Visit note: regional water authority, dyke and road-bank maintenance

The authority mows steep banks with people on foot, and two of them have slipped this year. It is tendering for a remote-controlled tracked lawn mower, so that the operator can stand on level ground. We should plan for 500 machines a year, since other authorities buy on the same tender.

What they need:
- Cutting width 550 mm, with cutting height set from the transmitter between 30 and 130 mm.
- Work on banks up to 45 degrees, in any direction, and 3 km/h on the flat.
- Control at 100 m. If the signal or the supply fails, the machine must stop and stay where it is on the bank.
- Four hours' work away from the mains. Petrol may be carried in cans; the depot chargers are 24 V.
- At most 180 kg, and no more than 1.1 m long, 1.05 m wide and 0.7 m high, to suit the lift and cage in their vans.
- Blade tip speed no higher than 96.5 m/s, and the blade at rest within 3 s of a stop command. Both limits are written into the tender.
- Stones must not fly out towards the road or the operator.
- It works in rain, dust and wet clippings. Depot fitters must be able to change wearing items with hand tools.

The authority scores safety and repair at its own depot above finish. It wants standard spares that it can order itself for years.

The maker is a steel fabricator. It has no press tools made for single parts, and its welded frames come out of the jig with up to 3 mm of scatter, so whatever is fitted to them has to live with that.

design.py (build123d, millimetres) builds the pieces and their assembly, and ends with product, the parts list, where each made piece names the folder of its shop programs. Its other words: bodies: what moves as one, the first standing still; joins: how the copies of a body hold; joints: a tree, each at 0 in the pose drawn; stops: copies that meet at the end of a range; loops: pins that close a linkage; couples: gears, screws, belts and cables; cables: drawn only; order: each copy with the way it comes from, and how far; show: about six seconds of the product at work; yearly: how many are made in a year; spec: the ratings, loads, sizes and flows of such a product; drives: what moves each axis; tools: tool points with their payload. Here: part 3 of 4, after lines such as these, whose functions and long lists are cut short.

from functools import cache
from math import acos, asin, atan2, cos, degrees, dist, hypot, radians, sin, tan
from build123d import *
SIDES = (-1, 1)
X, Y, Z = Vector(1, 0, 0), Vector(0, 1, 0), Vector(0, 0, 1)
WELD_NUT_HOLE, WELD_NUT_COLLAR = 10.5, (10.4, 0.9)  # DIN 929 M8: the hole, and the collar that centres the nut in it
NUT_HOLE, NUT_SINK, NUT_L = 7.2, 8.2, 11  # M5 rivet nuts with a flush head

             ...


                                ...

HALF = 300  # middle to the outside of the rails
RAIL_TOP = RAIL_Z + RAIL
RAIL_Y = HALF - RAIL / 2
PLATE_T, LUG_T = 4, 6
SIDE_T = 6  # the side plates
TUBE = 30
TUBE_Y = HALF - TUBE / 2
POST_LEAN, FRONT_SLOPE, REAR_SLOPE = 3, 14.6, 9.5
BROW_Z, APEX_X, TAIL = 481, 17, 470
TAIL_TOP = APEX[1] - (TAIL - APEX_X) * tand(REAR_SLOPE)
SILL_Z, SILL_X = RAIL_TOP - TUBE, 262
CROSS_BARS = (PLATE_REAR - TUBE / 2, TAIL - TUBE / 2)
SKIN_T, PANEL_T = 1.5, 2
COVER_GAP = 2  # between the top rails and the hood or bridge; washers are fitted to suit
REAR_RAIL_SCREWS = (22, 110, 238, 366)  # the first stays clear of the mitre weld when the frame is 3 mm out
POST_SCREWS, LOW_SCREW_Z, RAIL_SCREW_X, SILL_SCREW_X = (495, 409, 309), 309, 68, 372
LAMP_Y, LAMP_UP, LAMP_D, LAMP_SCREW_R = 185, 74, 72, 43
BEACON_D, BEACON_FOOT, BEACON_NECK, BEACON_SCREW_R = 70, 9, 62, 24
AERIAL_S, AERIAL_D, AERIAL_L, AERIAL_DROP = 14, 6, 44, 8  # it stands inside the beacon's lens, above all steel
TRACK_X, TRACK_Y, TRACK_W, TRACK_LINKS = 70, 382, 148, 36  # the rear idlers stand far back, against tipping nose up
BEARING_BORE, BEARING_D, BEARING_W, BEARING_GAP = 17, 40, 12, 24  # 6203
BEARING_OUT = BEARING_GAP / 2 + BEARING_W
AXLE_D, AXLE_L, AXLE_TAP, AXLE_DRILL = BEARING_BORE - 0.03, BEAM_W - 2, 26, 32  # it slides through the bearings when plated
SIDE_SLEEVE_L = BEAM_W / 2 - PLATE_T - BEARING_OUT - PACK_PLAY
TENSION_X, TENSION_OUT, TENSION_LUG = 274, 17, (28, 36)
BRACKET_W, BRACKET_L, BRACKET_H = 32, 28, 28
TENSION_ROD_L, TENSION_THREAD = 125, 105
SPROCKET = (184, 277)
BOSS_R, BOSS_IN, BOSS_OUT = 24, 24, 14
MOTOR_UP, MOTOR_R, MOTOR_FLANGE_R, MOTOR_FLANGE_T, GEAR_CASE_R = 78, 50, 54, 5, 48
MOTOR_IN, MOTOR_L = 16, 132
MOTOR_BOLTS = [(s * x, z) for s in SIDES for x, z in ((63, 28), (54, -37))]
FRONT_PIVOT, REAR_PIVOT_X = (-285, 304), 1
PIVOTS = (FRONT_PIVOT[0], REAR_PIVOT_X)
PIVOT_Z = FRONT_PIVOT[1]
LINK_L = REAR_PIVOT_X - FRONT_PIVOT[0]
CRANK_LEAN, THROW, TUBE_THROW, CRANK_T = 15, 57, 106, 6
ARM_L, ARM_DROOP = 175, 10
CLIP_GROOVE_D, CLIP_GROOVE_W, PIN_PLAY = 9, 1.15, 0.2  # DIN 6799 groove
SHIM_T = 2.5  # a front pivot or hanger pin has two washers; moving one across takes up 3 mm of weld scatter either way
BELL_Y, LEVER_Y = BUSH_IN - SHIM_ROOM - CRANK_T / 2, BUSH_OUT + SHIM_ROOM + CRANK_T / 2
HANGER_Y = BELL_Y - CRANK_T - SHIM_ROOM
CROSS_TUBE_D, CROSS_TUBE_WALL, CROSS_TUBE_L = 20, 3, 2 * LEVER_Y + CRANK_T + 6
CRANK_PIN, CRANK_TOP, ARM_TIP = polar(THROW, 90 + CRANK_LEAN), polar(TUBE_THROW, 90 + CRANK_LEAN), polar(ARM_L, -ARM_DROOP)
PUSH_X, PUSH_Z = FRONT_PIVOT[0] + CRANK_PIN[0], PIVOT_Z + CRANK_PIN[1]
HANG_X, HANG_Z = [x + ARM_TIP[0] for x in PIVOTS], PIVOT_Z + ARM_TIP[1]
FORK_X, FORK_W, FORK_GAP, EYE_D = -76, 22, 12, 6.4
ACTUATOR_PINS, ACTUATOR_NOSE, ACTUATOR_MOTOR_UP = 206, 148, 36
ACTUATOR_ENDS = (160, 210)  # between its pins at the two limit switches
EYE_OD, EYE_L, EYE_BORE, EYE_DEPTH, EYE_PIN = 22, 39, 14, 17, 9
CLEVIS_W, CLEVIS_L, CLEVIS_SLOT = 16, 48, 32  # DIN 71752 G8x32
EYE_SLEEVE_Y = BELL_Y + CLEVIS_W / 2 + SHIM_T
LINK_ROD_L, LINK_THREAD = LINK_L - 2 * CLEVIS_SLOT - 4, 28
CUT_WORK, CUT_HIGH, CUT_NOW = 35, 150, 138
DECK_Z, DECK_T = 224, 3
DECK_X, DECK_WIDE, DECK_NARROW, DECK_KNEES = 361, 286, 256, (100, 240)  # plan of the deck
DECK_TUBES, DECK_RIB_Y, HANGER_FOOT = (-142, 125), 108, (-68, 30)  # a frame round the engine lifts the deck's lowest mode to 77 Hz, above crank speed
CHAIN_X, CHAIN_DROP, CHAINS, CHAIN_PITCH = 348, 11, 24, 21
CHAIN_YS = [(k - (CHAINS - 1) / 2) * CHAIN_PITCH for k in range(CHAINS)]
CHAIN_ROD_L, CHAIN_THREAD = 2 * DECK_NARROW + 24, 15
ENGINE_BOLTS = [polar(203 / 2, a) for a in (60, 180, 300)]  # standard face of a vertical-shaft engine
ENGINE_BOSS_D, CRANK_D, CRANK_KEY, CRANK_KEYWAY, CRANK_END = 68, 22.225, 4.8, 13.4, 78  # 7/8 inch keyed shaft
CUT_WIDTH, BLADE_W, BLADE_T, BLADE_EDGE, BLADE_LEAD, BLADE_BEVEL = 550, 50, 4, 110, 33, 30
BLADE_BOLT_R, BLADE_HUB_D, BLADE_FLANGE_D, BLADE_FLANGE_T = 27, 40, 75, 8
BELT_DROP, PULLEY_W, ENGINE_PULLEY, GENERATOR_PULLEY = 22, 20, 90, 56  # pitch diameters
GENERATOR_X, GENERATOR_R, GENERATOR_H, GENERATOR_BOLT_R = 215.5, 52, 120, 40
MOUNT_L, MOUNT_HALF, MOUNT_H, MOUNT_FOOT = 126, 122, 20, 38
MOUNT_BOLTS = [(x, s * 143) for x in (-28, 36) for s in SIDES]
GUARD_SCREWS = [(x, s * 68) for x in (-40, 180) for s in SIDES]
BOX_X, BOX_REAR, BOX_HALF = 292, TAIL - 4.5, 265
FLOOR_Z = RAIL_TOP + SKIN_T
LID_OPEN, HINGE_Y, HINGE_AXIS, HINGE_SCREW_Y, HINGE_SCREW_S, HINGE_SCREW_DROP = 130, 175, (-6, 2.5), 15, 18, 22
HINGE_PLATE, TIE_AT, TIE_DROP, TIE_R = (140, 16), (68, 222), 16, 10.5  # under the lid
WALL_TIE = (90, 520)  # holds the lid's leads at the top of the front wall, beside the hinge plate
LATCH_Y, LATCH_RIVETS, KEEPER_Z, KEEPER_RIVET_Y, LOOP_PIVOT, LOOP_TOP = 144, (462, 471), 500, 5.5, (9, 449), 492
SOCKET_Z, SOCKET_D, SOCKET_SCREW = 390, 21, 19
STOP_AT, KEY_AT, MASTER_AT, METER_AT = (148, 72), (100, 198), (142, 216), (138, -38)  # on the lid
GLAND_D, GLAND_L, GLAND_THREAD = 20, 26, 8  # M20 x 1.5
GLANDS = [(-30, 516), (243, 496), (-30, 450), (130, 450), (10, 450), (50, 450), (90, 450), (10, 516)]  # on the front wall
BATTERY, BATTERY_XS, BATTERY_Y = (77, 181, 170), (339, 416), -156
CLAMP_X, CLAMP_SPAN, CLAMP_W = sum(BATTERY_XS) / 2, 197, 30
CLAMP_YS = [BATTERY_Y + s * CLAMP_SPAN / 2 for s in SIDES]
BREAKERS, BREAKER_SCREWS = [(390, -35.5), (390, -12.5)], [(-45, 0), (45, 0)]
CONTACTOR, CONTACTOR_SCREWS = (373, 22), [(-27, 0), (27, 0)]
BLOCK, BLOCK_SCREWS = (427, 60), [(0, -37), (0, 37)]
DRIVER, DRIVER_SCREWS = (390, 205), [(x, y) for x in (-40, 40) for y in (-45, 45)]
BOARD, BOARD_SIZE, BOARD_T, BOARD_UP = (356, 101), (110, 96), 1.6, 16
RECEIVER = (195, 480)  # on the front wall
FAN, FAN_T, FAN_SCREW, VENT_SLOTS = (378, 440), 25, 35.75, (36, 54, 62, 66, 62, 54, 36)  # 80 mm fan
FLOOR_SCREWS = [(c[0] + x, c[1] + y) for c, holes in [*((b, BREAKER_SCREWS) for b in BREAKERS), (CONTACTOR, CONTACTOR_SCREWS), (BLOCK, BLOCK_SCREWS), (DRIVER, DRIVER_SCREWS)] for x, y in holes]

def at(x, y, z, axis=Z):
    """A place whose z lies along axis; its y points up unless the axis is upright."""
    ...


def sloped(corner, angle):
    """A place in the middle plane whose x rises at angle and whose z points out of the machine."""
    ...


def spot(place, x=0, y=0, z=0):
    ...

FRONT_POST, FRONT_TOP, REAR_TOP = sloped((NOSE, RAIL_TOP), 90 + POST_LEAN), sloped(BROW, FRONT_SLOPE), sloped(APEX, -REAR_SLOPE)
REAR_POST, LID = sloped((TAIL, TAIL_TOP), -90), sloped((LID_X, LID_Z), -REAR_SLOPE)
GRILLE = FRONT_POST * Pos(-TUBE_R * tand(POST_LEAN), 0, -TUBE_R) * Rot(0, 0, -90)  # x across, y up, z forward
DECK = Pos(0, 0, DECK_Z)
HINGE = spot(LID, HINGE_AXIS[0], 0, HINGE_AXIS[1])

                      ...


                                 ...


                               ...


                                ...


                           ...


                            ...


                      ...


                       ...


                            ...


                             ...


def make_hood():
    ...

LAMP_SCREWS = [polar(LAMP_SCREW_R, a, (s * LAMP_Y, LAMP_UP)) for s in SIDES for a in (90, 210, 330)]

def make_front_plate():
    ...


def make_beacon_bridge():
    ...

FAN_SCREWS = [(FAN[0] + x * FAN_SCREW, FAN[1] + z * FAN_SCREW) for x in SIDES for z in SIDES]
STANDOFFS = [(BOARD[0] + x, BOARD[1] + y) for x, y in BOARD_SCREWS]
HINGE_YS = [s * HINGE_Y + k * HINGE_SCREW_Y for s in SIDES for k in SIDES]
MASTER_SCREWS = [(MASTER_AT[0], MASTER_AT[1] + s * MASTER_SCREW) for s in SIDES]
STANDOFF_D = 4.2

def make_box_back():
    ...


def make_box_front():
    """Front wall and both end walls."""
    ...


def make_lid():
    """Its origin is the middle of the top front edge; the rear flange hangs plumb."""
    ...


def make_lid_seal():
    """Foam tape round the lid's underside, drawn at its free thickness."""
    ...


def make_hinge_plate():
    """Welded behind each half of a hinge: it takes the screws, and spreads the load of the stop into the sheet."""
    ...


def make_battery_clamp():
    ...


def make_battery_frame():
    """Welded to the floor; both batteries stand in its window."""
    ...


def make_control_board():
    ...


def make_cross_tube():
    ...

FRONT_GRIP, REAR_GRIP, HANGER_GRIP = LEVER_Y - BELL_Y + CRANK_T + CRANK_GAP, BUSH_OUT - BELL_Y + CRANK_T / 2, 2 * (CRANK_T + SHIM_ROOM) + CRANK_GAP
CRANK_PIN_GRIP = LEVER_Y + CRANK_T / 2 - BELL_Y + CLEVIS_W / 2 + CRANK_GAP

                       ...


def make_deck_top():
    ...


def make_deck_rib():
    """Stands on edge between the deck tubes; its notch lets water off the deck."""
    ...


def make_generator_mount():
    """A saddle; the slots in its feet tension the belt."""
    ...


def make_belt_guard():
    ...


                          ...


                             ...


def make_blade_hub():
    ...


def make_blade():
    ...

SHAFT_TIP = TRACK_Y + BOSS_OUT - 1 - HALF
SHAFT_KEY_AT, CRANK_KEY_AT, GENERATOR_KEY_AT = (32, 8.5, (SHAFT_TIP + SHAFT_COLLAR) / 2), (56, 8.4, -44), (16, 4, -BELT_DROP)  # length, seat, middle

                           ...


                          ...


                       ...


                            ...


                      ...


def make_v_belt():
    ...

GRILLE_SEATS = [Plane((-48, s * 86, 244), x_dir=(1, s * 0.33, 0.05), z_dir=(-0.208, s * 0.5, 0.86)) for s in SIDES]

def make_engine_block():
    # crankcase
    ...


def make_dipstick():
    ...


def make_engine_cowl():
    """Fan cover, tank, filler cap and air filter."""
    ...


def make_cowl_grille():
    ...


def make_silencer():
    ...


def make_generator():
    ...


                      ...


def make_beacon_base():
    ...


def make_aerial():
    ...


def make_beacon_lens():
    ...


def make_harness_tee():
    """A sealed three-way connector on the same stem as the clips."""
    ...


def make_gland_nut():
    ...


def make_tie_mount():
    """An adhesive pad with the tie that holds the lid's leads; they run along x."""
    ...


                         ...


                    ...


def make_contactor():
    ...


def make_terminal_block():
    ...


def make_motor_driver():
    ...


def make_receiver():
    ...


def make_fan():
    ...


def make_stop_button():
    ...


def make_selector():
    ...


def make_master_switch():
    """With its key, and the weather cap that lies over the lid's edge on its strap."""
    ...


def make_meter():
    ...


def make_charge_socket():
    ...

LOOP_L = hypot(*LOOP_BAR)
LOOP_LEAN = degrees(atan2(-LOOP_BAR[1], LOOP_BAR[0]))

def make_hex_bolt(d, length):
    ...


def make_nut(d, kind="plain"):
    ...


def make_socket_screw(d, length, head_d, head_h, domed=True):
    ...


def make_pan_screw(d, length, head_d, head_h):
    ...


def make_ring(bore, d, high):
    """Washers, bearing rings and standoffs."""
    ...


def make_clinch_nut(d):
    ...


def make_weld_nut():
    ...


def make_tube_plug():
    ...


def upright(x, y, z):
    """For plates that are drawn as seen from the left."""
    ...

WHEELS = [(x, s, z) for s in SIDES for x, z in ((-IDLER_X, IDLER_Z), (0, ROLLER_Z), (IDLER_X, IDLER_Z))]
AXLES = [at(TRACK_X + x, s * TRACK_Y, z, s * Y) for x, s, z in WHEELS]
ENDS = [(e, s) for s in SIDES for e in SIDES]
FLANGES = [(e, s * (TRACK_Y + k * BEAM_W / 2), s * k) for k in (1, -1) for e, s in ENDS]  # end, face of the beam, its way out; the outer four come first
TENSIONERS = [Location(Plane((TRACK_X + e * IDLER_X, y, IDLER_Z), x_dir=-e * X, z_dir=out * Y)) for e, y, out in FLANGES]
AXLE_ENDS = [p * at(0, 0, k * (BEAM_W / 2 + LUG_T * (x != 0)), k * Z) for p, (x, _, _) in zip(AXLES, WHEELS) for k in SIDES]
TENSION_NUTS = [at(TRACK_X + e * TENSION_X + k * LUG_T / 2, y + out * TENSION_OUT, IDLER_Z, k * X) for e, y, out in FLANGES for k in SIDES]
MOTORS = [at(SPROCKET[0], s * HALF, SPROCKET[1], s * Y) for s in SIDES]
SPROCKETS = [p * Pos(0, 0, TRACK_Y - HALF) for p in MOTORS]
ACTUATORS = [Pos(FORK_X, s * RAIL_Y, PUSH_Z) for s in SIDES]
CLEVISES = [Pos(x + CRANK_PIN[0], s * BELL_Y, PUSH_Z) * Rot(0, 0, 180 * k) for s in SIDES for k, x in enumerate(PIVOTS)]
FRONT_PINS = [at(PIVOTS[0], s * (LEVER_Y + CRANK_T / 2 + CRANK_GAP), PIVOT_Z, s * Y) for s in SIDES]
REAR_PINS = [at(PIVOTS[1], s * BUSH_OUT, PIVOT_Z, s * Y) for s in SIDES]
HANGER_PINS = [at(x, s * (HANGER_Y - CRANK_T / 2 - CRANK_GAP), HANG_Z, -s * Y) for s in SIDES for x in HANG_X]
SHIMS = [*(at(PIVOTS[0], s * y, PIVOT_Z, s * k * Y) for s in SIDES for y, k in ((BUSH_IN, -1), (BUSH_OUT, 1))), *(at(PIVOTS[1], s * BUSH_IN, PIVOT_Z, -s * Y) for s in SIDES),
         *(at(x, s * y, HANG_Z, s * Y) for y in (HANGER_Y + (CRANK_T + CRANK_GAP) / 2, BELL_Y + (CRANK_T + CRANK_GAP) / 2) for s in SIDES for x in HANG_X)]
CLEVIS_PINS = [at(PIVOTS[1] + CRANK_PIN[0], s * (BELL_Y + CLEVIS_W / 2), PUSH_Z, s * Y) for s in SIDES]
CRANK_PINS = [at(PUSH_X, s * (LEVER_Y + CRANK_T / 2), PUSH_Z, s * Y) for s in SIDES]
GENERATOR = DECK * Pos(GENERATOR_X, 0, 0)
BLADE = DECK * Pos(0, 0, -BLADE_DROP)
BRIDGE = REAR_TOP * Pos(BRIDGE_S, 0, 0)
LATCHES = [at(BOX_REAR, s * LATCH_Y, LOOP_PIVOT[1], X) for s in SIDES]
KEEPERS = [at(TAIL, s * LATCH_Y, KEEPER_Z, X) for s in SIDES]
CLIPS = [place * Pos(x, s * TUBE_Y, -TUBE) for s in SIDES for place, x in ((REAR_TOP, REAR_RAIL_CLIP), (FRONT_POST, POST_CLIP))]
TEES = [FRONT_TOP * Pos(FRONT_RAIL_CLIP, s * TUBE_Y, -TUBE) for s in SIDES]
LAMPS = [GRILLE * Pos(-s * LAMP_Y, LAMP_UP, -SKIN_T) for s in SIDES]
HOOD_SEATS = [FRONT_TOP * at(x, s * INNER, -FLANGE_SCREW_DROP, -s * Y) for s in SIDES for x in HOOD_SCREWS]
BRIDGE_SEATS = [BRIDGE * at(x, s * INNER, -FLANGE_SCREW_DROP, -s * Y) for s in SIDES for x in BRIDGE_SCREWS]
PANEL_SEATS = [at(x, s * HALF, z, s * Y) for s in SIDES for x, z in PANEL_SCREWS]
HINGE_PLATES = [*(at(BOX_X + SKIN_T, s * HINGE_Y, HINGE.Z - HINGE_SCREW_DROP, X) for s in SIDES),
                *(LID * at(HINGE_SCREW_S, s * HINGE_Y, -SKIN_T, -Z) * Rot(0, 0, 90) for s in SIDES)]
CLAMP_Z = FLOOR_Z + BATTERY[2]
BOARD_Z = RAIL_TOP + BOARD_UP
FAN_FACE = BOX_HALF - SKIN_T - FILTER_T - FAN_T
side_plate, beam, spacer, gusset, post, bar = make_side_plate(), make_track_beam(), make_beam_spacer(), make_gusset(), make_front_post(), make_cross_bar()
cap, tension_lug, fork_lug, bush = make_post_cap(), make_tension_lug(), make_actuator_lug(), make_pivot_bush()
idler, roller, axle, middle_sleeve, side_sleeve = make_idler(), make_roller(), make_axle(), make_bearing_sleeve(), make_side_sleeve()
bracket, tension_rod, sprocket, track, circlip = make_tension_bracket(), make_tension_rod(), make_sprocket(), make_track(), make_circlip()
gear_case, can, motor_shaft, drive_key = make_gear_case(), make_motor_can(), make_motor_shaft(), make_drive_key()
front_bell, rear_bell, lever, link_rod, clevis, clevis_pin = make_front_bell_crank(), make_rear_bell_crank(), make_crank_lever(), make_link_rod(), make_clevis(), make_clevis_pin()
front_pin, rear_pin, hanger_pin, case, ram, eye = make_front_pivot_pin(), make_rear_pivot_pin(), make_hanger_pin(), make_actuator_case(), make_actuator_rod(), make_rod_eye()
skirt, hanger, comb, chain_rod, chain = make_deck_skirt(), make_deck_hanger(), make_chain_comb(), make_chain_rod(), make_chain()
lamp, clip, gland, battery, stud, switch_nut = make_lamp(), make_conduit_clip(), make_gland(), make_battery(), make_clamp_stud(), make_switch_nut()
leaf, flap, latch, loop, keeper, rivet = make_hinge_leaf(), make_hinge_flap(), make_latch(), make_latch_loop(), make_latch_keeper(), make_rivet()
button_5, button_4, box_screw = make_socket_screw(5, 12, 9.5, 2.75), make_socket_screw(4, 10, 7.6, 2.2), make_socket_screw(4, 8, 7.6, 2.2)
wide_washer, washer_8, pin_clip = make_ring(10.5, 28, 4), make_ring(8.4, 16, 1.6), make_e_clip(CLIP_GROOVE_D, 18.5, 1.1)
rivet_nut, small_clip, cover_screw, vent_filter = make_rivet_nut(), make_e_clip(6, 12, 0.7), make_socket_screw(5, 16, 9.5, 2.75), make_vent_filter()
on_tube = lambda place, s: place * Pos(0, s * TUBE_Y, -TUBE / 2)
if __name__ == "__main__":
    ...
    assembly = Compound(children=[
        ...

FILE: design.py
        on_tube(FRONT_TOP, 1) * make_right_front_top_rail(),  # Right front top rail-1
        on_tube(REAR_TOP, -1) * make_left_rear_top_rail(),  # Left rear top rail-1
        on_tube(REAR_TOP, 1) * make_right_rear_top_rail(),  # Right rear top rail-1
        on_tube(REAR_POST, -1) * make_left_rear_post(),  # Left rear post-1
        on_tube(REAR_POST, 1) * make_right_rear_post(),  # Right rear post-1
        *[sloped((TAIL, TAIL_TOP), -REAR_SLOPE) * Pos(-TUBE / 2 / cosd(REAR_SLOPE), s * TUBE_Y, 0) * cap for s in SIDES],  # Post cap
        Pos(0, -TUBE_Y, SILL_Z + TUBE / 2) * make_left_sill(),  # Left sill-1
        Pos(0, TUBE_Y, SILL_Z + TUBE / 2) * make_right_sill(),  # Right sill-1
        *[Location((x, 0, SILL_Z + TUBE / 2), (0, 0, 90)) * bar for x in CROSS_BARS],  # Cross bar
        GRILLE * make_front_plate(),  # Front plate-1
        Pos(BOX_X, 0, RAIL_TOP) * make_box_back(),  # Box back-1
        Pos(BOX_X, 0, RAIL_TOP) * make_box_front(),  # Box front-1
        Pos(CLAMP_X, BATTERY_Y, FLOOR_Z) * make_battery_frame(),  # Battery frame-1
        *[p * rivet_nut for p in PANEL_SEATS + HOOD_SEATS[:2] + BRIDGE_SEATS[:2] + HOOD_SEATS[2:] + BRIDGE_SEATS[2:]],  # Rivet nut
        FRONT_TOP * make_hood(),  # Hood-1
        *[p * make_ring(5.3, 15, COVER_GAP) for p in HOOD_SEATS + BRIDGE_SEATS],  # Cover washer
        *[p * Pos(0, 0, COVER_GAP + SKIN_T) * cover_screw for p in HOOD_SEATS],  # Hood screw
        BRIDGE * make_beacon_bridge(),  # Beacon bridge-1
        *[p * Pos(0, 0, COVER_GAP + PANEL_T) * cover_screw for p in BRIDGE_SEATS],  # Bridge screw
        BRIDGE * make_beacon_base(),  # Beacon base-1
        BRIDGE * Pos(0, 0, BEACON_FOOT) * make_beacon_lens(),  # Beacon lens-1
        BRIDGE * Pos(AERIAL_S, 0, -AERIAL_DROP) * make_aerial(),  # Aerial-1
        *[BRIDGE * at(0, s * BEACON_SCREW_R, -PANEL_T, -Z) * button_4 for s in SIDES],  # Beacon screw
        upright(0, -HALF - PANEL_T / 2, 0) * make_left_side_panel(),  # Left side panel-1
        upright(0, HALF + PANEL_T / 2, 0) * make_right_side_panel(),  # Right side panel-1
        *[p * Pos(0, 0, PANEL_T) * button_5 for p in PANEL_SEATS],  # Panel screw
        *[p * lamp for p in LAMPS],  # Lamp
        *[p * make_lamp_lens() for p in LAMPS],  # Lamp lens
        *[GRILLE * Pos(*p, 0) * button_4 for p in LAMP_SCREWS],  # Lamp screw
        *[p * clip for p in CLIPS],  # Conduit clip
        *[p * make_harness_tee() for p in TEES],  # Harness tee

        *[p * idler for p, w in zip(AXLES, WHEELS) if w[0]],  # Idler
        *[p * roller for p, w in zip(AXLES, WHEELS) if not w[0]],  # Roller
        *[p * Pos(0, 0, z) * make_ring(24.5, BEARING_D, BEARING_W) for p in AXLES for z in (-BEARING_OUT, BEARING_GAP / 2)],  # Bearing outer ring
        *[p * Pos(0, 0, z) * make_ring(BEARING_BORE, 24.4, BEARING_W) for p in AXLES for z in (-BEARING_OUT, BEARING_GAP / 2)],  # Bearing inner ring
        *[p * Pos(0, 0, -BEARING_GAP / 2) * middle_sleeve for p in AXLES],  # Bearing sleeve
        *[p * at(0, 0, k * BEARING_OUT, k * Z) * circlip for p in AXLES for k in SIDES],  # Circlip
        *[p * at(0, 0, k * (BEARING_OUT + SIDE_SLEEVE_L), -k * Z) * side_sleeve for p in AXLES for k in SIDES],  # Side sleeve
        *[p * axle for p in AXLES],  # Axle
        *[p * wide_washer for p in AXLE_ENDS],  # Axle washer
        *[p * Pos(0, 0, 4) * make_hex_bolt(10, 25) for p in AXLE_ENDS],  # Axle bolt
        *[p * bracket for p in TENSIONERS],  # Tension bracket
        *[p * at(BRACKET_L, 0, TENSION_OUT, X) * tension_rod for p in TENSIONERS],  # Tension rod
        *[p * make_ring(10.5, 20, 2) for p in TENSION_NUTS],  # Tension washer
        *[p * Pos(0, 0, 2) * make_nut(10) for p in TENSION_NUTS],  # Tension nut
        *[p * gear_case for p in MOTORS],  # Gear case
        *[p * Pos(0, MOTOR_UP, -MOTOR_IN) * can for p in MOTORS],  # Motor can
        *[p * motor_shaft for p in MOTORS],  # Motor shaft
        *[p * at(*b, -SIDE_T, -Z) * make_hex_bolt(8, 25) for p in MOTORS for b in MOTOR_BOLTS],  # Motor bolt
        *[p * Pos(*b, MOTOR_FLANGE_T) * make_nut(8, "lock") for p in MOTORS for b in MOTOR_BOLTS],  # Motor nut
        *[p * Pos(0, 0, SHAFT_KEY_AT[2]) * drive_key for p in MOTORS],  # Drive key
        *[p * sprocket for p in SPROCKETS],  # Sprocket
        *[p * Pos(0, 0, BOSS_OUT) * make_ring(8.4, 34, 5) for p in SPROCKETS],  # Sprocket washer
        *[p * Pos(0, 0, BOSS_OUT + 5) * make_socket_screw(8, 20, 13, 8, False) for p in SPROCKETS],  # Sprocket screw
        *[Pos(0, s * TRACK_Y, 0) * track for s in SIDES],  # Track

        upright(PIVOTS[0] + CRANK_TOP[0], 0, PIVOT_Z + CRANK_TOP[1]) * make_cross_tube(),  # Cross tube-1
        *[at(PIVOTS[0] + CRANK_TOP[0], s * CROSS_TUBE_L / 2, PIVOT_Z + CRANK_TOP[1], s * Y) * make_tube_plug() for s in SIDES],  # Tube plug
        *[upright(PIVOTS[0], s * BELL_Y, PIVOT_Z) * front_bell for s in SIDES],  # Front bell crank
        *[upright(PIVOTS[0], s * LEVER_Y, PIVOT_Z) * Rot(0, 0, CRANK_LEAN) * lever for s in SIDES],  # Crank lever
        *[upright(PIVOTS[1], s * BELL_Y, PIVOT_Z) * rear_bell for s in SIDES],  # Rear bell crank
        *[p * front_pin for p in FRONT_PINS],  # Front pivot pin
        *[p * rear_pin for p in REAR_PINS],  # Rear pivot pin
        *[p * hanger_pin for p in HANGER_PINS],  # Hanger pin
        *[p * make_ring(13, 24, SHIM_T) for p in SHIMS],  # Pivot washer
        *[p * Pos(0, 0, -grip - PIN_PLAY - 1.12) * Rot(0, 0, 90) * pin_clip for pins, grip in ((FRONT_PINS, FRONT_GRIP), (REAR_PINS, REAR_GRIP), (HANGER_PINS, HANGER_GRIP)) for p in pins],  # Pin clip
        *[at(PUSH_X + CLEVIS_SLOT + 2, s * BELL_Y, PUSH_Z, X) * link_rod for s in SIDES],  # Link rod
        *[p * clevis for p in CLEVISES],  # Clevis
        *[p * at(CLEVIS_L, 0, 0, X) * make_nut(8, "thin") for p in CLEVISES],  # Clevis nut
        *[p * clevis_pin for p in CLEVIS_PINS],  # Clevis pin
        *[p * Pos(0, 0, -grip - 0.82) * Rot(0, 0, -90) * small_clip for pins, grip in ((CLEVIS_PINS, CLEVIS_W), (CRANK_PINS, CRANK_PIN_GRIP)) for p in pins],  # Clevis clip
        *[p * make_crank_pin() for p in CRANK_PINS],  # Crank pin
        *[at(PUSH_X, s * EYE_SLEEVE_Y, PUSH_Z, s * Y) * make_eye_sleeve() for s in SIDES],  # Eye sleeve
        *[p * case for p in ACTUATORS],  # Actuator case
        *[p * ram for p in ACTUATORS],  # Actuator rod
        *[p * at(EYE_PIN - ACTUATOR_PINS, 0, 0, -X) * eye for p in ACTUATORS],  # Rod eye
        *[p * at(-ACTUATOR_PINS, s * EYE_OD / 2, 0, s * Y) * make_socket_screw(6, 30, 10, 6, False) for p, s in zip(ACTUATORS, SIDES)],  # Eye screw
        *[p * at(-ACTUATOR_PINS, -s * EYE_OD / 2, 0, -s * Y) * make_nut(6, "lock") for p, s in zip(ACTUATORS, SIDES)],  # Eye nut
        *[p * at(0, s * (FORK_GAP / 2 + LUG_T), 0, s * Y) * make_socket_screw(6, 35, 10, 6, False) for p, s in zip(ACTUATORS, SIDES)],  # Tail screw
        *[p * at(0, -s * (FORK_GAP / 2 + LUG_T), 0, -s * Y) * make_nut(6, "lock") for p, s in zip(ACTUATORS, SIDES)],  # Tail nut

        DECK * make_deck_top(),  # Deck top-1
        *[DECK * Rot(0, 0, 90 - 90 * s) * skirt for s in SIDES],  # Deck skirt
        *[upright(x, s * HANGER_Y, HANG_Z) * hanger for s in SIDES for x in HANG_X],  # Deck hanger
        *[DECK * Location((x, 0, TUBE / 2), (0, 0, 90)) * make_deck_tube() for x in DECK_TUBES],  # Deck tube
        *[upright(DECK_TUBES[0] + TUBE / 2, s * DECK_RIB_Y, DECK_Z) * make_deck_rib() for s in SIDES],  # Deck rib
        *[DECK * Location((e * CHAIN_X, 0, 0), (0, 0, 90 - 90 * e)) * comb for e in SIDES],  # Chain comb
        *[DECK * at(e * CHAIN_X, -CHAIN_ROD_L / 2, -CHAIN_DROP, Y) * chain_rod for e in SIDES],  # Chain rod
        *[DECK * at(e * CHAIN_X, s * DECK_NARROW, -CHAIN_DROP, s * Y) * make_nut(8, "lock") for e in SIDES for s in SIDES],  # Chain rod nut
        *[DECK * Pos(e * CHAIN_X, y, -CHAIN_DROP) * chain for e in SIDES for y in CHAIN_YS],  # Chain
        DECK * make_engine_block(),  # Engine block-1
        DECK * make_engine_cowl(),  # Engine cowl-1
        *[DECK * Location(p) * make_cowl_grille() for p in GRILLE_SEATS],  # Cowl grille
        DECK * make_silencer(),  # Silencer-1
        DECK * at(-25, 152, 150, (0, 0.6, 0.8)) * make_dipstick(),  # Dipstick-1
        DECK * make_crankshaft(),  # Crankshaft-1
        *[DECK * at(*p, -DECK_T, -Z) * washer_8 for p in ENGINE_BOLTS],  # Engine washer
        *[DECK * at(*p, -DECK_T - 1.6, -Z) * make_hex_bolt(8, 25) for p in ENGINE_BOLTS],  # Engine bolt
        DECK * Pos(0, 0, CRANK_KEY_AT[2]) * make_crankshaft_key(),  # Crankshaft key-1
        DECK * at(0, 0, -BELT_DROP, -Z) * make_engine_pulley(),  # Engine pulley-1

        BLADE * Pos(0, 0, BLADE_T) * make_blade_hub(),  # Blade hub-1
        BLADE * make_blade(),  # Blade-1
        *[BLADE * at(0, s * BLADE_BOLT_R, 0, -Z) * make_hex_bolt(8, 12) for s in SIDES],  # Blade bolt
        BLADE * at(0, 0, 0, -Z) * wide_washer,  # Blade washer-1
        BLADE * at(0, 0, -4, -Z) * make_hex_bolt(9.525, 32),  # Centre bolt-1
        GENERATOR * make_generator_mount(),  # Generator mount-1
        *[GENERATOR * Pos(*p, DECK_T) * washer_8 for p in MOUNT_BOLTS],  # Mount washer
        *[GENERATOR * Pos(*p, DECK_T + 1.6) * make_hex_bolt(8, 20) for p in MOUNT_BOLTS],  # Mount bolt
        *[GENERATOR * at(*p, -DECK_T, -Z) * make_weld_nut() for p in MOUNT_BOLTS],  # Mount nut
        GENERATOR * Pos(0, 0, MOUNT_H) * make_generator(),  # Generator-1
        *[GENERATOR * at(*polar(GENERATOR_BOLT_R, 45 + 90 * k), MOUNT_H - DECK_T, -Z) * make_hex_bolt(6, 12) for k in range(4)],  # Generator bolt
        GENERATOR * make_generator_shaft(),  # Generator shaft-1
        GENERATOR * Pos(0, 0, GENERATOR_KEY_AT[2]) * make_generator_key(),  # Generator key-1
        GENERATOR * Pos(0, 0, -BELT_DROP) * make_generator_pulley(),  # Generator pulley-1
        GENERATOR * at(0, 0, -BELT_DROP - PULLEY_W / 2, -Z) * make_ring(6.4, 22, 3),  # Pulley washer-1
        GENERATOR * at(0, 0, -BELT_DROP - PULLEY_W / 2 - 3, -Z) * make_hex_bolt(6, 16),  # Pulley bolt-1
        DECK * Pos(0, 0, -BELT_DROP) * make_v_belt(),  # V-belt-1
        DECK * Pos(0, 0, -DECK_T) * make_belt_guard(),  # Belt guard-1
        *[DECK * at(*p, -DECK_T - SKIN_T, -Z) * make_hex_bolt(6, 10) for p in GUARD_SCREWS],  # Guard bolt
        *[DECK * Pos(*p, 0) * make_clinch_nut(6) for p in GUARD_SCREWS],  # Guard nut

        *[Pos(x, BATTERY_Y, FLOOR_Z) * battery for x in BATTERY_XS],  # Battery
        Pos(CLAMP_X, BATTERY_Y, CLAMP_Z) * make_battery_clamp(),  # Battery clamp-1
        *[Pos(CLAMP_X, y, CLAMP_Z + DECK_T + 7.5) * stud for y in CLAMP_YS],  # Clamp stud
        *[at(CLAMP_X, y, z, way) * make_nut(6, "lock") for z, way in ((RAIL_TOP, -Z), (CLAMP_Z + DECK_T, Z)) for y in CLAMP_YS],  # Clamp nut
        *[Pos(CLAMP_X, y, FLOOR_Z + PLATE_T) * make_nut(6) for y in CLAMP_YS],  # Stud nut
        Pos(*BREAKERS[0], FLOOR_Z) * make_main_breaker(),  # Main breaker-1
        Pos(*BREAKERS[1], FLOOR_Z) * make_breaker(),  # Breaker-1
        Pos(*CONTACTOR, FLOOR_Z) * make_contactor(),  # Contactor-1
        Pos(*BLOCK, FLOOR_Z) * make_terminal_block(),  # Terminal block-1
        Pos(*DRIVER, FLOOR_Z) * make_motor_driver(),  # Motor driver-1
        *[Pos(*p, FLOOR_Z + 3) * box_screw for p in FLOOR_SCREWS],  # Floor screw
        *[at(*p, RAIL_TOP, -Z) * make_clinch_nut(4) for p in FLOOR_SCREWS],  # Floor nut
        *[Pos(*p, RAIL_TOP) * make_ring(3, STANDOFF_D, BOARD_UP) for p in STANDOFFS],  # Standoff
        Pos(*BOARD, BOARD_Z) * make_control_board(),  # Control board-1
        *[Pos(*p, BOARD_Z + BOARD_T) * make_pan_screw(3, 6, 5.6, 2.4) for p in STANDOFFS],  # Board screw
        at(BOX_X + SKIN_T, *RECEIVER, X) * make_receiver(),  # Receiver-1
        *[at(FAN[0], s * (BOX_HALF - SKIN_T), FAN[1], -s * Y) * vent_filter for s in SIDES],  # Vent filter
        at(FAN[0], FAN_FACE + FAN_T, FAN[1], -Y) * make_fan(),  # Fan-1
        *[at(x, FAN_FACE, z, -Y) * make_socket_screw(4, 35, 7.6, 2.2) for x, z in FAN_SCREWS],  # Fan screw
        *[at(x, BOX_HALF, z, Y) * make_clinch_nut(4) for x, z in FAN_SCREWS],  # Fan nut
        *[at(BOX_X, *p, -X) * gland for p in GLANDS],  # Gland
        *[at(BOX_X + SKIN_T, *p, X) * make_gland_nut() for p in GLANDS],  # Gland nut
        at(BOX_REAR, 0, SOCKET_Z, X) * make_charge_socket(),  # Charge socket-1
        *[at(BOX_REAR + 3, s * SOCKET_SCREW, SOCKET_Z, X) * box_screw for s in SIDES],  # Socket screw
        *[at(BOX_REAR - SKIN_T, s * SOCKET_SCREW, SOCKET_Z, -X) * make_clinch_nut(4) for s in SIDES],  # Socket nut
        *[p * latch for p in LATCHES],  # Latch
        *[p * Pos(0, 0, LOOP_PIVOT[0]) * Rot(-LOOP_LEAN, 0, 0) * loop for p in LATCHES],  # Latch loop
        *[at(BOX_REAR + SKIN_T, s * LATCH_Y, z, X) * rivet for s in SIDES for z in LATCH_RIVETS],  # Latch rivet
        *[Pos(HINGE + s * HINGE_Y * Y) * leaf for s in SIDES],  # Hinge leaf
        *[LID * Pos(HINGE_AXIS[0], s * HINGE_Y, HINGE_AXIS[1]) * flap for s in SIDES],  # Hinge flap
        *[at(BOX_X - 2.5, y, HINGE.Z - HINGE_SCREW_DROP, -X) * box_screw for y in HINGE_YS],  # Leaf screw
        *[LID * Pos(HINGE_SCREW_S, y, 2.5) * box_screw for y in HINGE_YS],  # Flap screw
        *[p * make_hinge_plate() for p in HINGE_PLATES],  # Hinge plate
        LID * make_lid(),  # Lid-1
        LID * Pos(0, 0, -SKIN_T) * make_lid_seal(),  # Lid seal-1
        *[p * keeper for p in KEEPERS],  # Latch keeper
        *[p * Pos(k * KEEPER_RIVET_Y, 0, SKIN_T) * rivet for p in KEEPERS for k in SIDES],  # Keeper rivet
        LID * Pos(*STOP_AT) * make_stop_button(),  # Stop button-1
        LID * Pos(*KEY_AT) * make_selector(),  # Selector-1
        *[LID * at(*p, -SKIN_T, -Z) * switch_nut for p in (STOP_AT, KEY_AT)],  # Switch nut
        LID * Pos(*MASTER_AT) * make_master_switch(),  # Master switch-1
        *[LID * Pos(*p, 3) * box_screw for p in MASTER_SCREWS],  # Master screw
        *[LID * at(*p, -SKIN_T, -Z) * make_clinch_nut(4) for p in MASTER_SCREWS],  # Master nut
        LID * Pos(*TIE_AT, -SKIN_T) * make_tie_mount(),  # Tie mount-1
        at(BOX_X + SKIN_T, *WALL_TIE, -X) * make_tie_mount(),  # Tie mount-2
        LID * Pos(*METER_AT) * make_meter(),  # Meter-1
    ])


ORANGE, BLACK, ZINC, S235, DC01, TURNING = "#f4502a paint", "#1b1c20 paint", "zinc steel", "mild steel S235", "steel DC01", "free-cutting steel 11SMnPb30"


def made(names, material, finish, **more):
    return {name: {"folder": name.lower().replace(" ", "_"), "material": material, "finish": finish, **more} for name in names.split(", ")}


def bought(names, what, finish=ZINC, **more):
    return {name: {"bought": what, "finish": finish, **more} for name in names.split(", ")}


def thread(male, d, pitch, start, end):
    return {"male": male, "d": d, "pitch": pitch, "from": list(start), "to": list(end)}


def along_z(male, d, pitch, z0, z1, places=((0, 0),)):
    return [thread(male, d, pitch, (*p, z0), (*p, z1)) for p in places]


def c(name, *numbers):
    """Names of copies."""
    return [f"{name}-{k}" for k in numbers]


def all_of(name, count):
    return c(name, *range(1, count + 1))


def run_of(name, count, k):
    """The k-th run of so many copies of a piece."""
    return c(name, *range(count * (k - 1) + 1, count * k + 1))


def pair(name, k):
    return run_of(name, 2, k)


GEARMOTOR = "geared DC motor 24 V 600 W, 3000 rpm, 36:1 by offset spur gears, with spring-applied brake"
ACTUATOR = "linear actuator 24 V 50 W, 1500 N (4000 N static), 50 mm stroke, 160 between pins, self-locking screw, limit switches"
ENGINE = "petrol motor: vertical-shaft four-stroke engine 224 cc 4.5 kW with tank, silencer, 24 V starter and a spring-applied flywheel brake with stop contact, held off by a 24 V 12 W solenoid"
DYNAMO = "generator 27.6 V 1100 W with rectifier and temperature-compensated regulator"
PIECES = {
    **made("Left side rail, Right side rail, Front rail, Motor rail, Rail cap, Rear plate, Beam spacer, Gusset, Tension lug, Actuator lug, Pivot bush, Front post, "
           "Left front top rail, Right front top rail, Left rear top rail, Right rear top rail, Left rear post, Right rear post, Post cap, Left sill, Right sill, Cross bar, Battery frame", S235, ORANGE),
    **made("Side plate, Track beam", "structural steel S355", ORANGE),
    **made("Front plate, Box back, Box front, Hood, Lid", DC01, ORANGE),
    **made("Left side panel, Right side panel, Beacon bridge, Belt guard, Chain comb", DC01, BLACK),
    **made("Cross tube, Front bell crank, Rear bell crank, Crank lever, Deck top, Deck skirt, Deck hanger, Deck tube, Deck rib, Generator mount, Battery clamp", S235, BLACK),
    **made("Idler, Roller", "cast iron", BLACK),
    **made("Sprocket", "ductile iron", BLACK),
    **made("Bearing sleeve, Side sleeve, Rod eye, Engine pulley, Generator pulley", TURNING, ZINC),
    **made("Front pivot pin, Rear pivot pin, Hanger pin, Eye sleeve, Blade hub", "steel C45", ZINC),
    **made("Axle", "steel C45", ZINC, threads=[t for s in SIDES for t in along_z(False, 10, 1.5, s * AXLE_L / 2, s * (AXLE_L / 2 - AXLE_TAP))]),
    **made("Tension bracket", S235, BLACK),
    **made("Tension rod", S235, ZINC, threads=along_z(True, 10, 1.5, TENSION_ROD_L, TENSION_ROD_L - TENSION_THREAD)),
    **made("Link rod", TURNING, ZINC, threads=along_z(True, 8, 1.25, 0, LINK_THREAD) + along_z(True, 8, 1.25, LINK_ROD_L, LINK_ROD_L - LINK_THREAD)),
    **made("Chain rod", TURNING, ZINC, threads=along_z(True, 8, 1.25, 0, CHAIN_THREAD) + along_z(True, 8, 1.25, CHAIN_ROD_L, CHAIN_ROD_L - CHAIN_THREAD)),
    **made("Hinge plate", S235, ORANGE, threads=along_z(False, 4, 0.7, 0, PLATE_T, [(s * HINGE_SCREW_Y, 0) for s in SIDES])),
    **made("Blade", "wear steel 450 HB", BLACK),
    **made("Control board", "FR4", "green"),
    **bought("Track", "rubber track 148 x 60 x 36 with steel cores and cords", "#303136 rubber", material="rubber NR", grams=9600),
    **bought("Gear case", GEARMOTOR, "#3c3e44 paint", material="aluminium A380", grams=1900),
    **bought("Motor can", GEARMOTOR, BLACK, material="steel", grams=4200),
    **bought("Motor shaft", GEARMOTOR, "steel", material="steel", threads=along_z(False, 8, 1.25, SHAFT_TIP, SHAFT_TIP - 22)),
    **bought("Actuator case", ACTUATOR, "aluminium", material="aluminium", grams=850),
    **bought("Actuator rod", ACTUATOR, "chrome", material="stainless steel 304", grams=130),
    **bought("Engine block", ENGINE, "#2c2d32 paint", material="aluminium A380", grams=10500, threads=along_z(False, 8, 1.25, 0, 24, ENGINE_BOLTS)),
    **bought("Engine cowl", ENGINE, "#1b1c20 plastic", material="PA6", grams=2000),
    **bought("Cowl grille", ENGINE, "#3a3c42 plastic", material="PA6", grams=15),
    **bought("Silencer", ENGINE, "blackened steel", material="steel", grams=900),
    **bought("Dipstick", ENGINE, "#f08a1c plastic", material="PA6", grams=20),
    **bought("Crankshaft", ENGINE, "steel", material="steel", threads=along_z(False, 9.525, 1.058, -CRANK_END, 28 - CRANK_END)),
    **bought("Generator", DYNAMO, "aluminium", material="aluminium", grams=3500, threads=along_z(False, 6, 1, 0, 14, [polar(GENERATOR_BOLT_R, 45 + 90 * k) for k in range(4)])),
    **bought("Generator shaft", DYNAMO, "steel", material="steel", threads=along_z(False, 6, 1, -31, -14)),
    **bought("V-belt", "cogged V-belt XPZ 662", "black rubber", material="rubber CR", grams=45),
    **bought("Chain", "long-link chain 3.5 x 30, three links", material="steel", grams=17),
    **bought("Clevis", "clevis DIN 71752 G8x32", material="steel", threads=[thread(False, 8, 1.25, (CLEVIS_L, 0, 0), (CLEVIS_SLOT, 0, 0))]),
    **bought("Clevis pin", "clevis pin 8 x 19, grooved", material="steel"),
    **bought("Crank pin", "clevis pin 8 x 88, grooved, hardened", "blackened steel", material="steel"),
    **bought("Drive key", "parallel key DIN 6885 A 8x7x32", "steel", material="steel"),
    **bought("Crankshaft key", "parallel key 3/16 x 2-1/4 inch", "steel", material="steel"),
    **bought("Generator key", "parallel key DIN 6885 A 5x5x16", "steel", material="steel"),
    **bought("Bearing outer ring, Bearing inner ring", "ball bearing 6203-2RS, 17 x 40 x 12, sealed", "steel", material="steel"),
    **bought("Circlip", "circlip DIN 472 40 x 1.75", "blackened steel", material="spring steel", flexible=True),
    **bought("Lamp", "LED work lamp 24 V 12 W", BLACK, material="aluminium", grams=200, threads=along_z(False, 4, 0.7, 0, -10, [polar(LAMP_SCREW_R, a) for a in (90, 210, 330)])),
    **bought("Lamp lens", "LED work lamp 24 V 12 W", "clear", material="PC"),
    **bought("Beacon base", "LED beacon 24 V 2 W", "#1b1c20 plastic", material="ABS", grams=45,
             threads=along_z(False, 4, 0.7, 0, 10, [(0, s * BEACON_SCREW_R) for s in SIDES]) + along_z(True, BEACON_NECK, 1.5, BEACON_FOOT, BEACON_FOOT + 6)),
    **bought("Beacon lens", "LED beacon 24 V 2 W", "#ffb010 plastic", material="PC", threads=along_z(False, BEACON_NECK, 1.5, 0, 7)),
    **bought("Conduit clip", "push-in conduit clip 13", "black plastic", material="PA6"),
    **bought("Harness tee", "sealed 3-way harness connector 4 x 10 A with push-in stem", "black plastic", material="PA6"),
    **bought("Gland", "cable gland M20 x 1.5 with strain relief and an insert to suit its cable", "black plastic", material="PA6", threads=along_z(True, GLAND_D, 1.5, 0, -GLAND_THREAD)),
    **bought("Gland nut", "lock nut M20 x 1.5 for a gland", "black plastic", material="PA6", threads=along_z(False, GLAND_D, 1.5, 0, 5)),
    **bought("Tie mount", "adhesive tie mount 20 x 20 with cable tie", "black plastic", material="PA6"),
    **bought("Battery", "sealed lead-acid battery 12 V 24 Ah", "#24484a plastic", material="ABS", grams=6800),
    **bought("Main breaker", "DC circuit breaker 125 A, surface mount", "white plastic", material="PA6 V0", grams=170),
    **bought("Breaker", "DC circuit breaker 63 A, surface mount", "white plastic", material="PA6 V0", grams=110),
    **bought("Contactor", "main relay 200 A, coil 24 V 4 W", "black plastic", material="PA6 V0", grams=190),
    **bought("Terminal block", "terminal block 2 x 6 ways 160 A, to 25 mm2", "white plastic", material="PA6 V0", grams=160),
    **bought("Motor driver", "dual H-bridge motor driver 24 V 2 x 60 A with enable input and overvoltage clamp", "black anodised aluminium", material="aluminium", grams=480),
    **bought("Receiver", "radio receiver 2.4 GHz 5 V with fail-safe and aerial socket, as a set with its paired hand transmitter, range 200 m", "black plastic", material="ABS", grams=20),
    **bought("Aerial", "stub aerial 2.4 GHz on a coaxial lead", "#d8d8d8 plastic", material="ABS", grams=5),
    **bought("Fan", "fan 80 x 80 x 25, 24 V 2 W", "black plastic", material="PBT-GF30", grams=80),
    **bought("Vent filter", "fan filter 80 x 80 x 3, frame with fine mesh", "black plastic", material="PA6", grams=8),
    **bought("Lid seal", "self-adhesive EPDM foam tape 9 x 6", "black rubber", material="foam", grams=12),
    **bought("Stop button", "emergency stop switch 22 mm, two contacts 5 A", "#d8281e plastic", material="PA6", grams=45, threads=along_z(True, 22, 1.5, 0, -14)),
    **bought("Selector", "selector switch 22 mm 5 A", "black plastic", material="PA6", grams=35, threads=along_z(True, 22, 1.5, 0, -14)),
    **bought("Switch nut", "panel nut M22 x 1.5", "black plastic", material="PA6", threads=along_z(False, 22, 1.5, 0, 5)),
    **bought("Master switch", "battery master switch 24 V 200 A with cap", "#3a3a3e plastic", material="PA6 V0", grams=110),
    **bought("Meter", "snap-in battery voltmeter 24 V", "black plastic", material="ABS", grams=20),
    **bought("Charge socket", "charging socket 24 V with flap and 10 A fuse", "#3a3a3e plastic", material="PA6 V0", grams=25),
    **bought("Hinge leaf, Hinge flap", "butt hinge 46 mm with opening stop", "stainless steel", material="stainless steel 304"),
    **bought("Latch", "toggle latch 55 mm", "stainless steel", material="stainless steel 304", grams=22),
    **bought("Latch loop", "toggle latch 55 mm", "stainless steel", material="stainless steel 304"),
    **bought("Latch keeper", "keeper for toggle latch", "stainless steel", material="stainless steel 304"),
    **bought("Panel screw", "ISO7380 M5x12", "#4a4b50 steel"),
    **bought("Hood screw, Bridge screw", "ISO7380 M5x16"),
    **bought("Beacon screw, Lamp screw", "ISO7380 M4x10"),
    **bought("Axle bolt", "ISO4017 M10x25", "#4a4b50 steel"),
    **bought("Mount bolt", "ISO4017 M8x20"),
    **bought("Motor bolt, Engine bolt", "ISO4017 M8x25"),
    **bought("Blade bolt", "ISO4017 M8x12"),
    **bought("Generator bolt", "ISO4017 M6x12"),
    **bought("Pulley bolt", "ISO4017 M6x16"),
    **bought("Guard bolt", "ISO4017 M6x10"),
    **bought("Centre bolt", "hexagon bolt 3/8-24 x 1-1/4 inch", material="steel", threads=along_z(True, 9.525, 1.058, 0, -32)),
    **bought("Sprocket screw", "ISO4762 M8x20"),
    **bought("Eye screw", "ISO4762 M6x30"),
    **bought("Tail screw", "ISO4762 M6x35"),
    **bought("Board screw", "ISO7045 M3x6"),
    **bought("Floor screw, Socket screw, Leaf screw, Flap screw, Master screw", "ISO7380 M4x8"),
    **bought("Fan screw", "ISO7380 M4x35"),
    **bought("Floor nut, Fan nut, Socket nut, Master nut", "CLINCH M4"),
    **bought("Guard nut", "CLINCH M6"),
    **bought("Latch rivet, Keeper rivet", "RIVET 4x3"),
    **bought("Rivet nut", "blind rivet nut M5 with small countersunk head", material="steel", set=True, threads=along_z(False, 5, 0.8, -4, -NUT_L)),
    **bought("Tube plug", "ribbed plug for tube 20 x 3", "black rubber", material="TPE"),
    **bought("Standoff", "STANDOFF M3x16"),
    **bought("Clamp stud", "ROD M6x190"),
    **bought("Tension nut", "ISO4032 M10"),
    **bought("Stud nut", "ISO4032 M6"),
    **bought("Mount nut", "hexagon weld nut DIN 929 M8", BLACK, material="mild steel S235", threads=along_z(False, 8, 1.25, -WELD_NUT_COLLAR[1], 6.5)),
    **bought("Clevis nut", "ISO4035 M8"),
    **bought("Motor nut, Chain rod nut", "ISO7040 M8"),
    **bought("Eye nut, Tail nut, Clamp nut", "ISO7040 M6"),
    **bought("Tension washer", "ISO7089 M10"),
    **bought("Pivot washer", "ISO7089 M12"),
    **bought("Cover washer", "thick washer DIN 7349, 5.3 x 15 x 2", material="steel"),
    **bought("Engine washer, Mount washer", "ISO7089 M8"),
    **bought("Axle washer, Blade washer", "clamping washer DIN 6340, 10.5 x 28 x 4, hardened", material="steel"),
    **bought("Sprocket washer", "shaft end washer 8.4 x 34 x 5, hardened", "blackened steel", material="steel"),
    **bought("Pulley washer", "shaft end washer 6.4 x 22 x 3, hardened", material="steel"),
    **bought("Pin clip", "DIN6799 9"),
    **bought("Clevis clip", "DIN6799 6"),
}

# ---- Motion

def crank_turn(cut):
    return -degrees(asin((ARM_TIP[1] + cut - CUT_NOW) / ARM_L)) - ARM_DROOP


def stroke(cut):
    return round(dist(polar(THROW, 90 + CRANK_LEAN - crank_turn(cut), FRONT_PIVOT), (FORK_X, PUSH_Z)) - (FORK_X - PUSH_X), 2)


def hinge(name, on, place, axis=(0, 1, 0), **more):
    return {"name": name, "type": "hinge", "on": on, "moves": name, "at": list(place), "axis": list(axis), **more}


HANDS = ((1, -1, "left"), (2, 1, "right"))
WHEEL_NAMES = [f"{hand} {name}" for _, _, hand in HANDS for name in ("front idler", "roller", "rear idler")]
WHEEL_COPIES = ["Idler-1", "Roller-1", "Idler-2", "Idler-3", "Roller-2", "Idler-4"]
ENGINE_PARTS = ["Engine block-1", "Engine cowl-1", *all_of("Cowl grille", 2), "Silencer-1", "Dipstick-1"]
LOOP_OPEN = 180 + LOOP_LEAN + degrees(asin((LOOP_PIVOT[0] - 1.5) / LOOP_L))
BODIES = {
    "frame": ["Left side rail-1"],
    **{name: [wheel, *pair("Bearing outer ring", k), *pair("Circlip", k)] for k, (name, wheel) in enumerate(zip(WHEEL_NAMES, WHEEL_COPIES), 1)},
    "front crank": ["Cross tube-1", *(x for name in ("Front bell crank", "Crank lever", "Crank pin", "Tube plug") for x in all_of(name, 2)),
                    *pair("Clevis clip", 2), *c("Hanger pin", 1, 3), *c("Pin clip", 5, 7), *c("Pivot washer", 7, 9, 11, 13)],
    "deck": ["Deck top-1", *all_of("Deck skirt", 2), *all_of("Deck hanger", 4), *all_of("Chain comb", 2), *all_of("Chain rod", 2), *all_of("Chain rod nut", 4),
             *all_of("Deck tube", 2), *all_of("Deck rib", 2), *all_of("Chain", 2 * CHAINS), *ENGINE_PARTS, *all_of("Engine washer", 3), *all_of("Engine bolt", 3),
             "Generator mount-1", "Generator-1", "V-belt-1", "Belt guard-1",
             *(x for name in ("Mount washer", "Mount bolt", "Mount nut", "Generator bolt", "Guard bolt", "Guard nut") for x in all_of(name, 4))],
    "blade": ["Crankshaft-1", "Crankshaft key-1", "Engine pulley-1", "Blade hub-1", "Blade-1", *all_of("Blade bolt", 2), "Blade washer-1", "Centre bolt-1"],
    "generator": ["Generator shaft-1", "Generator key-1", "Generator pulley-1", "Pulley washer-1", "Pulley bolt-1"],
    "lid": ["Lid-1", "Lid seal-1", *all_of("Hinge flap", 2), *all_of("Flap screw", 4), *all_of("Latch keeper", 2), *all_of("Keeper rivet", 4), "Stop button-1", "Selector-1",
            *all_of("Switch nut", 2), "Master switch-1", *all_of("Master screw", 2), *all_of("Master nut", 2), "Meter-1", *pair("Hinge plate", 2), "Tie mount-1"],
}
JOINTS = [
    *(hinge(name, "frame", (TRACK_X + x, s * TRACK_Y, z)) for name, (x, s, z) in zip(WHEEL_NAMES, WHEELS)),
    hinge("front crank", "frame", (PIVOTS[0], 0, PIVOT_Z)),
    hinge("deck", "front crank", (HANG_X[0], 0, HANG_Z)),
    hinge("blade", "deck", (0, 0, DECK_Z), (0, 0, -1)),
    hinge("generator", "deck", (GENERATOR_X, 0, DECK_Z), (0, 0, -1)),
    hinge("lid", "frame", HINGE, (0, -1, 0), range=[0, LID_OPEN], holds_by="hand", after={"left latch": 170, "right latch": 170}),  # open, it leans past centre on its stop
]
LOOPS, STOPS = [], [{"joint": "lid", "at": 0, "between": ["Lid seal-1", "Box front-1"]}, {"joint": "lid", "at": LID_OPEN, "between": ["Hinge flap-1", "Hinge leaf-1"]}]
COUPLES = [{"follows": "generator", "drive": "blade", "between": ["Engine pulley-1", "Generator pulley-1"], "belt": "V-belt-1"}]
# Governed to 3200 rpm: 92 m/s at the tip. The flywheel brake's 5 N m and the engine's drag of 2 stop 0.05 kg m2 in 2.4 s.
DRIVES = [{"joint": "blade", "by": ["Engine block-1", "Crankshaft-1"], "rated": 12, "peak": 13.5, "speed": 3200 * 6, "brake": True}]
for k, s, hand in HANDS:
    BODIES[f"{hand} sprocket"] = [f"{name}-{k}" for name in ("Sprocket", "Motor shaft", "Drive key", "Sprocket washer", "Sprocket screw")]
    BODIES[f"{hand} rear crank"] = [f"Rear bell crank-{k}", f"Hanger pin-{2 * k}", f"Pin clip-{2 * k + 4}", *c("Pivot washer", 2 * k + 6, 2 * k + 10)]
    BODIES[f"{hand} link"] = [f"Link rod-{k}", *pair("Clevis", k), *pair("Clevis nut", k), f"Clevis pin-{k}", f"Clevis clip-{k}"]
    BODIES[f"{hand} actuator"] = c("Actuator case", k)
    BODIES[f"{hand} lift"] = [f"{name}-{k}" for name in ("Actuator rod", "Rod eye", "Eye sleeve", "Eye screw", "Eye nut")]
    BODIES[f"{hand} latch"] = c("Latch loop", k)
    JOINTS += [
        hinge(f"{hand} sprocket", "frame", (SPROCKET[0], s * TRACK_Y, SPROCKET[1])),
        hinge(f"{hand} rear crank", "frame", (PIVOTS[1], s * BELL_Y, PIVOT_Z)),
        hinge(f"{hand} link", "front crank", (PUSH_X, s * BELL_Y, PUSH_Z)),
        hinge(f"{hand} actuator", "frame", (FORK_X, s * RAIL_Y, PUSH_Z)),
        {"name": f"{hand} lift", "type": "slide", "on": f"{hand} actuator", "moves": f"{hand} lift", "at": [FORK_X - ACTUATOR_NOSE, s * RAIL_Y, PUSH_Z], "axis": [-1, 0, 0],
         "range": [pins - ACTUATOR_PINS for pins in ACTUATOR_ENDS]},  # cutting height 20 to 150
        hinge(f"{hand} latch", "frame", (BOX_REAR + LOOP_PIVOT[0], s * LATCH_Y, LOOP_PIVOT[1]), range=[0, round(LOOP_OPEN, 1)], holds_by=[f"Latch loop-{k}", f"Latch keeper-{k}"]),
    ]
    LOOPS += [
        {"between": [f"{hand} lift", "front crank"], "at": [PUSH_X, s * RAIL_Y, PUSH_Z], "axis": [0, 1, 0]},
        {"between": [f"{hand} link", f"{hand} rear crank"], "at": [PUSH_X + LINK_L, s * BELL_Y, PUSH_Z], "axis": [0, 1, 0]},
        {"between": [f"{hand} rear crank", "deck"], "at": [HANG_X[1], s * HANGER_Y, HANG_Z], "axis": [0, 1, 0]},
    ]
    COUPLES += [{"follows": name, "drive": f"{hand} sprocket", "between": [f"Sprocket-{k}", wheel], "belt": f"Track-{k}"}
                for name, wheel in zip(WHEEL_NAMES, WHEEL_COPIES) if name.startswith(hand)]
    DRIVES += [  # 600 W through 36:1 at 90 % gives 62 N m and 3.3 km/h; a bank of 45 degrees asks up to 60 N m before track losses, and the driver's 60 A give 120
        {"joint": f"{hand} sprocket", "by": [f"Gear case-{k}", f"Motor shaft-{k}"], "rated": 62, "peak": 120, "speed": 500, "brake": True},
        # The actuators have no brake: their screws lock themselves
        {"joint": f"{hand} lift", "by": [f"Actuator case-{k}", f"Actuator rod-{k}"], "rated": 1500, "peak": 1500, "speed": 8, "brake": True},
    ]

# ---- Joins; the welds are MIG fillets and butts, short stitches on the thin sheet

WELDS = [("Rear plate-1", "Cross bar-1"), ("Front plate-1", "Front rail-1"), ("Box back-1", "Cross bar-1"), ("Box back-1", "Cross bar-2"), ("Box front-1", "Box back-1"),
         ("Battery frame-1", "Box back-1"), *((x, "Deck top-1") for name, count in (("Deck tube", 2), ("Deck rib", 2), ("Chain comb", 2), ("Mount nut", 4)) for x in all_of(name, count)),
         *((x, "Box front-1") for x in pair("Hinge plate", 1)), *((x, "Lid-1") for x in pair("Hinge plate", 2))]
PRESSED = [(x, host) for name, count, host in (("Standoff", 4, "Box back-1"), ("Floor nut", len(FLOOR_SCREWS), "Box back-1"), ("Socket nut", 2, "Box back-1"), ("Fan nut", 4, "Box front-1"),
                                                ("Master nut", 2, "Lid-1"), ("Guard nut", 4, "Deck top-1"), ("Tube plug", 2, "Cross tube-1")) for x in all_of(name, count)]
SNAPPED, PANEL_TUBES, INNER_TUBES = [("Meter-1", "Lid-1")], [], []
for k, s, hand in HANDS:
    rail, front, rear, rear_post, sill = (f"{hand.title()} {name}-1" for name in ("side rail", "front top rail", "rear top rail", "rear post", "sill"))
    plate, channel, spacing, front_post = f"Side plate-{k}", f"Track beam-{k}", f"Beam spacer-{k}", f"Front post-{k}"
    WELDS += [(rail, "Front rail-1"), (plate, rail), (plate, "Rear plate-1"), (spacing, plate), (channel, spacing), (front_post, rail), (front, front_post), (rear, front),
              (rear, rear_post), (sill, rear_post), (sill, plate), (f"Post cap-{k}", rear_post), (sill, "Cross bar-1"), (rear_post, "Cross bar-2"), ("Front plate-1", front_post),
              *((x, y) for x in pair("Gusset", k) for y in (plate, channel)), *((x, channel) for x in pair("Tension lug", k) + pair("Tension lug", k + 2)),
              (f"Rail cap-{k}", rail), *((f"Motor rail-{k}", x) for x in (f"Rail cap-{k}", plate, "Rear plate-1", sill)),
              *((x, rail) for x in pair("Actuator lug", k) + pair("Pivot bush", k)),
              (f"Front bell crank-{k}", "Cross tube-1"), (f"Crank lever-{k}", "Cross tube-1"),
              *((x, "Deck top-1") for x in (f"Deck skirt-{k}", *pair("Deck hanger", k))), *zip(all_of("Deck tube", 2), pair("Deck hanger", k)),
              *((f"Deck rib-{k}", x) for x in all_of("Deck tube", 2))]
    PRESSED += [(f"Eye sleeve-{k}", f"Rod eye-{k}")]
    SNAPPED += [(f"Conduit clip-{2 * k - 1}", rear), (f"Conduit clip-{2 * k}", front_post), (f"Harness tee-{k}", front)]
    PANEL_TUBES += [front, *[rear] * len(REAR_RAIL_SCREWS), *[rear_post] * len(POST_SCREWS), sill, rail]
    INNER_TUBES += [front, front, rear, rear]
WELDS += [(f"Tension rod-{k}", f"Tension bracket-{k}") for k in range(1, len(TENSIONERS) + 1)]
PRESSED += [(ring, wheel) for k, wheel in enumerate(WHEEL_COPIES, 1) for ring in pair("Bearing outer ring", k)]
JOINS = [*([*p, "weld"] for p in WELDS), *([*p, "press"] for p in PRESSED),
         *([*p, "snap"] for p in SNAPPED), *([f"Rivet nut-{k}", tube, "stake"] for k, tube in enumerate(PANEL_TUBES + INNER_TUBES, 1)),
         ["Lid seal-1", "Lid-1", "glue"], ["Aerial-1", "Beacon base-1", "glue"],  # the aerial is sealed in with silicone
         *([x, "Box front-1", "glue"] for x in ("Receiver-1", "Vent filter-1", "Tie mount-2")), ["Tie mount-1", "Lid-1", "glue"]]  # these stick on foam tape

# ---- Order of assembly

def put(copies, way=None, travel=40, **more):
    copies = [copies] if isinstance(copies, str) else list(copies)
    return {"put": copies, **({"from": [round(v, 4) for v in way], "travel": travel} if way is not None else {}), **more}


def group(name, steps, way=None, travel=40, **more):
    return [{"group": name, "steps": steps}, put("@" + name, way, travel, **more)]


def way_of(place, local=Z):
    return spot(place, *local) - spot(place)


def both(steps):
    """The same steps on the left and on the right."""
    return [step for k, s, hand in HANDS for step in steps(k, s, hand)]


def wheel_steps(k, s, wheel):
    inner, outer = 2 * k - 1, 2 * k
    bearing = lambda n, way: [put([f"Bearing outer ring-{n}", f"Bearing inner ring-{n}"], way, 25), put(f"Circlip-{n}", way, 20)]
    steps = group(f"wheel {k}", [put(wheel), *bearing(inner, -s * Y), put(f"Bearing sleeve-{k}", s * Y, 60), *bearing(outer, s * Y),
                                 put(f"Side sleeve-{inner}", -s * Y, 20), put(f"Side sleeve-{outer}", s * Y, 20)], -Z, 170)
    steps.append(put(f"Axle-{k}", s * Y, 100))
    if wheel.startswith("Idler"):
        for n in (int(wheel[-1]), int(wheel[-1]) + len(ENDS)):
            e, _, out = FLANGES[n - 1]
            near, far = (2 * n - 1, 2 * n)[::-e]
            steps += group(f"tensioner {n}", [put(f"Tension bracket-{n}"), put(f"Tension rod-{n}", -e * X, 20), put(f"Tension nut-{near}", -e * X, 80), put(f"Tension washer-{near}", -e * X, 70)], out * Y)
            steps += [put(f"Tension washer-{far}", -e * X, 60), put(f"Tension nut-{far}", -e * X, 60)]
    return steps + [step for n, way in ((inner, -s * Y), (outer, s * Y)) for step in (put(f"Axle washer-{n}", way, 10), put(f"Axle bolt-{n}", way, 30))]


LID_UP = way_of(LID)
FRAME_STEPS = [
    put("Front rail-1"),
    *both(lambda k, s, hand: [
        put(f"{hand.title()} side rail-1", s * Y, 60), put(pair("Pivot bush", k), s * Y, 70), put(pair("Actuator lug", k), Z, 60), put(f"Rail cap-{k}", X), put(f"Side plate-{k}", s * Y),
        put(f"Motor rail-{k}", -s * Y, 60), put(f"Beam spacer-{k}", s * Y),
        *group(f"{hand} beam", [put(f"Track beam-{k}"), put(pair("Tension lug", k), s * Y), put(pair("Tension lug", k + 2), -s * Y)], s * Y), put(pair("Gusset", k), Z)]),
    put("Rear plate-1", X),
    *both(lambda k, s, hand: [put(f"{hand.title()} sill-1", Z), put(f"{hand.title()} rear post-1", X), put(f"Post cap-{k}", Z), put(f"Front post-{k}", Z)]),
    put(all_of("Cross bar", 2), Z, 260),
    *group("box", [put("Box back-1"), put(all_of("Standoff", 4) + all_of("Floor nut", len(FLOOR_SCREWS)), -Z, 15), put(all_of("Socket nut", 2), -X, 10), put("Battery frame-1", Z),
                   *group("box walls", [put("Box front-1"), put(all_of("Fan nut", 4), Y, 10), put(pair("Hinge plate", 1), X, 180)], Z, 220)], Z, 260),
    put("Front plate-1", -X),
    *both(lambda k, s, hand: [put(f"{hand.title()} front top rail-1", s * Y), put(f"{hand.title()} rear top rail-1", s * Y)]),
]
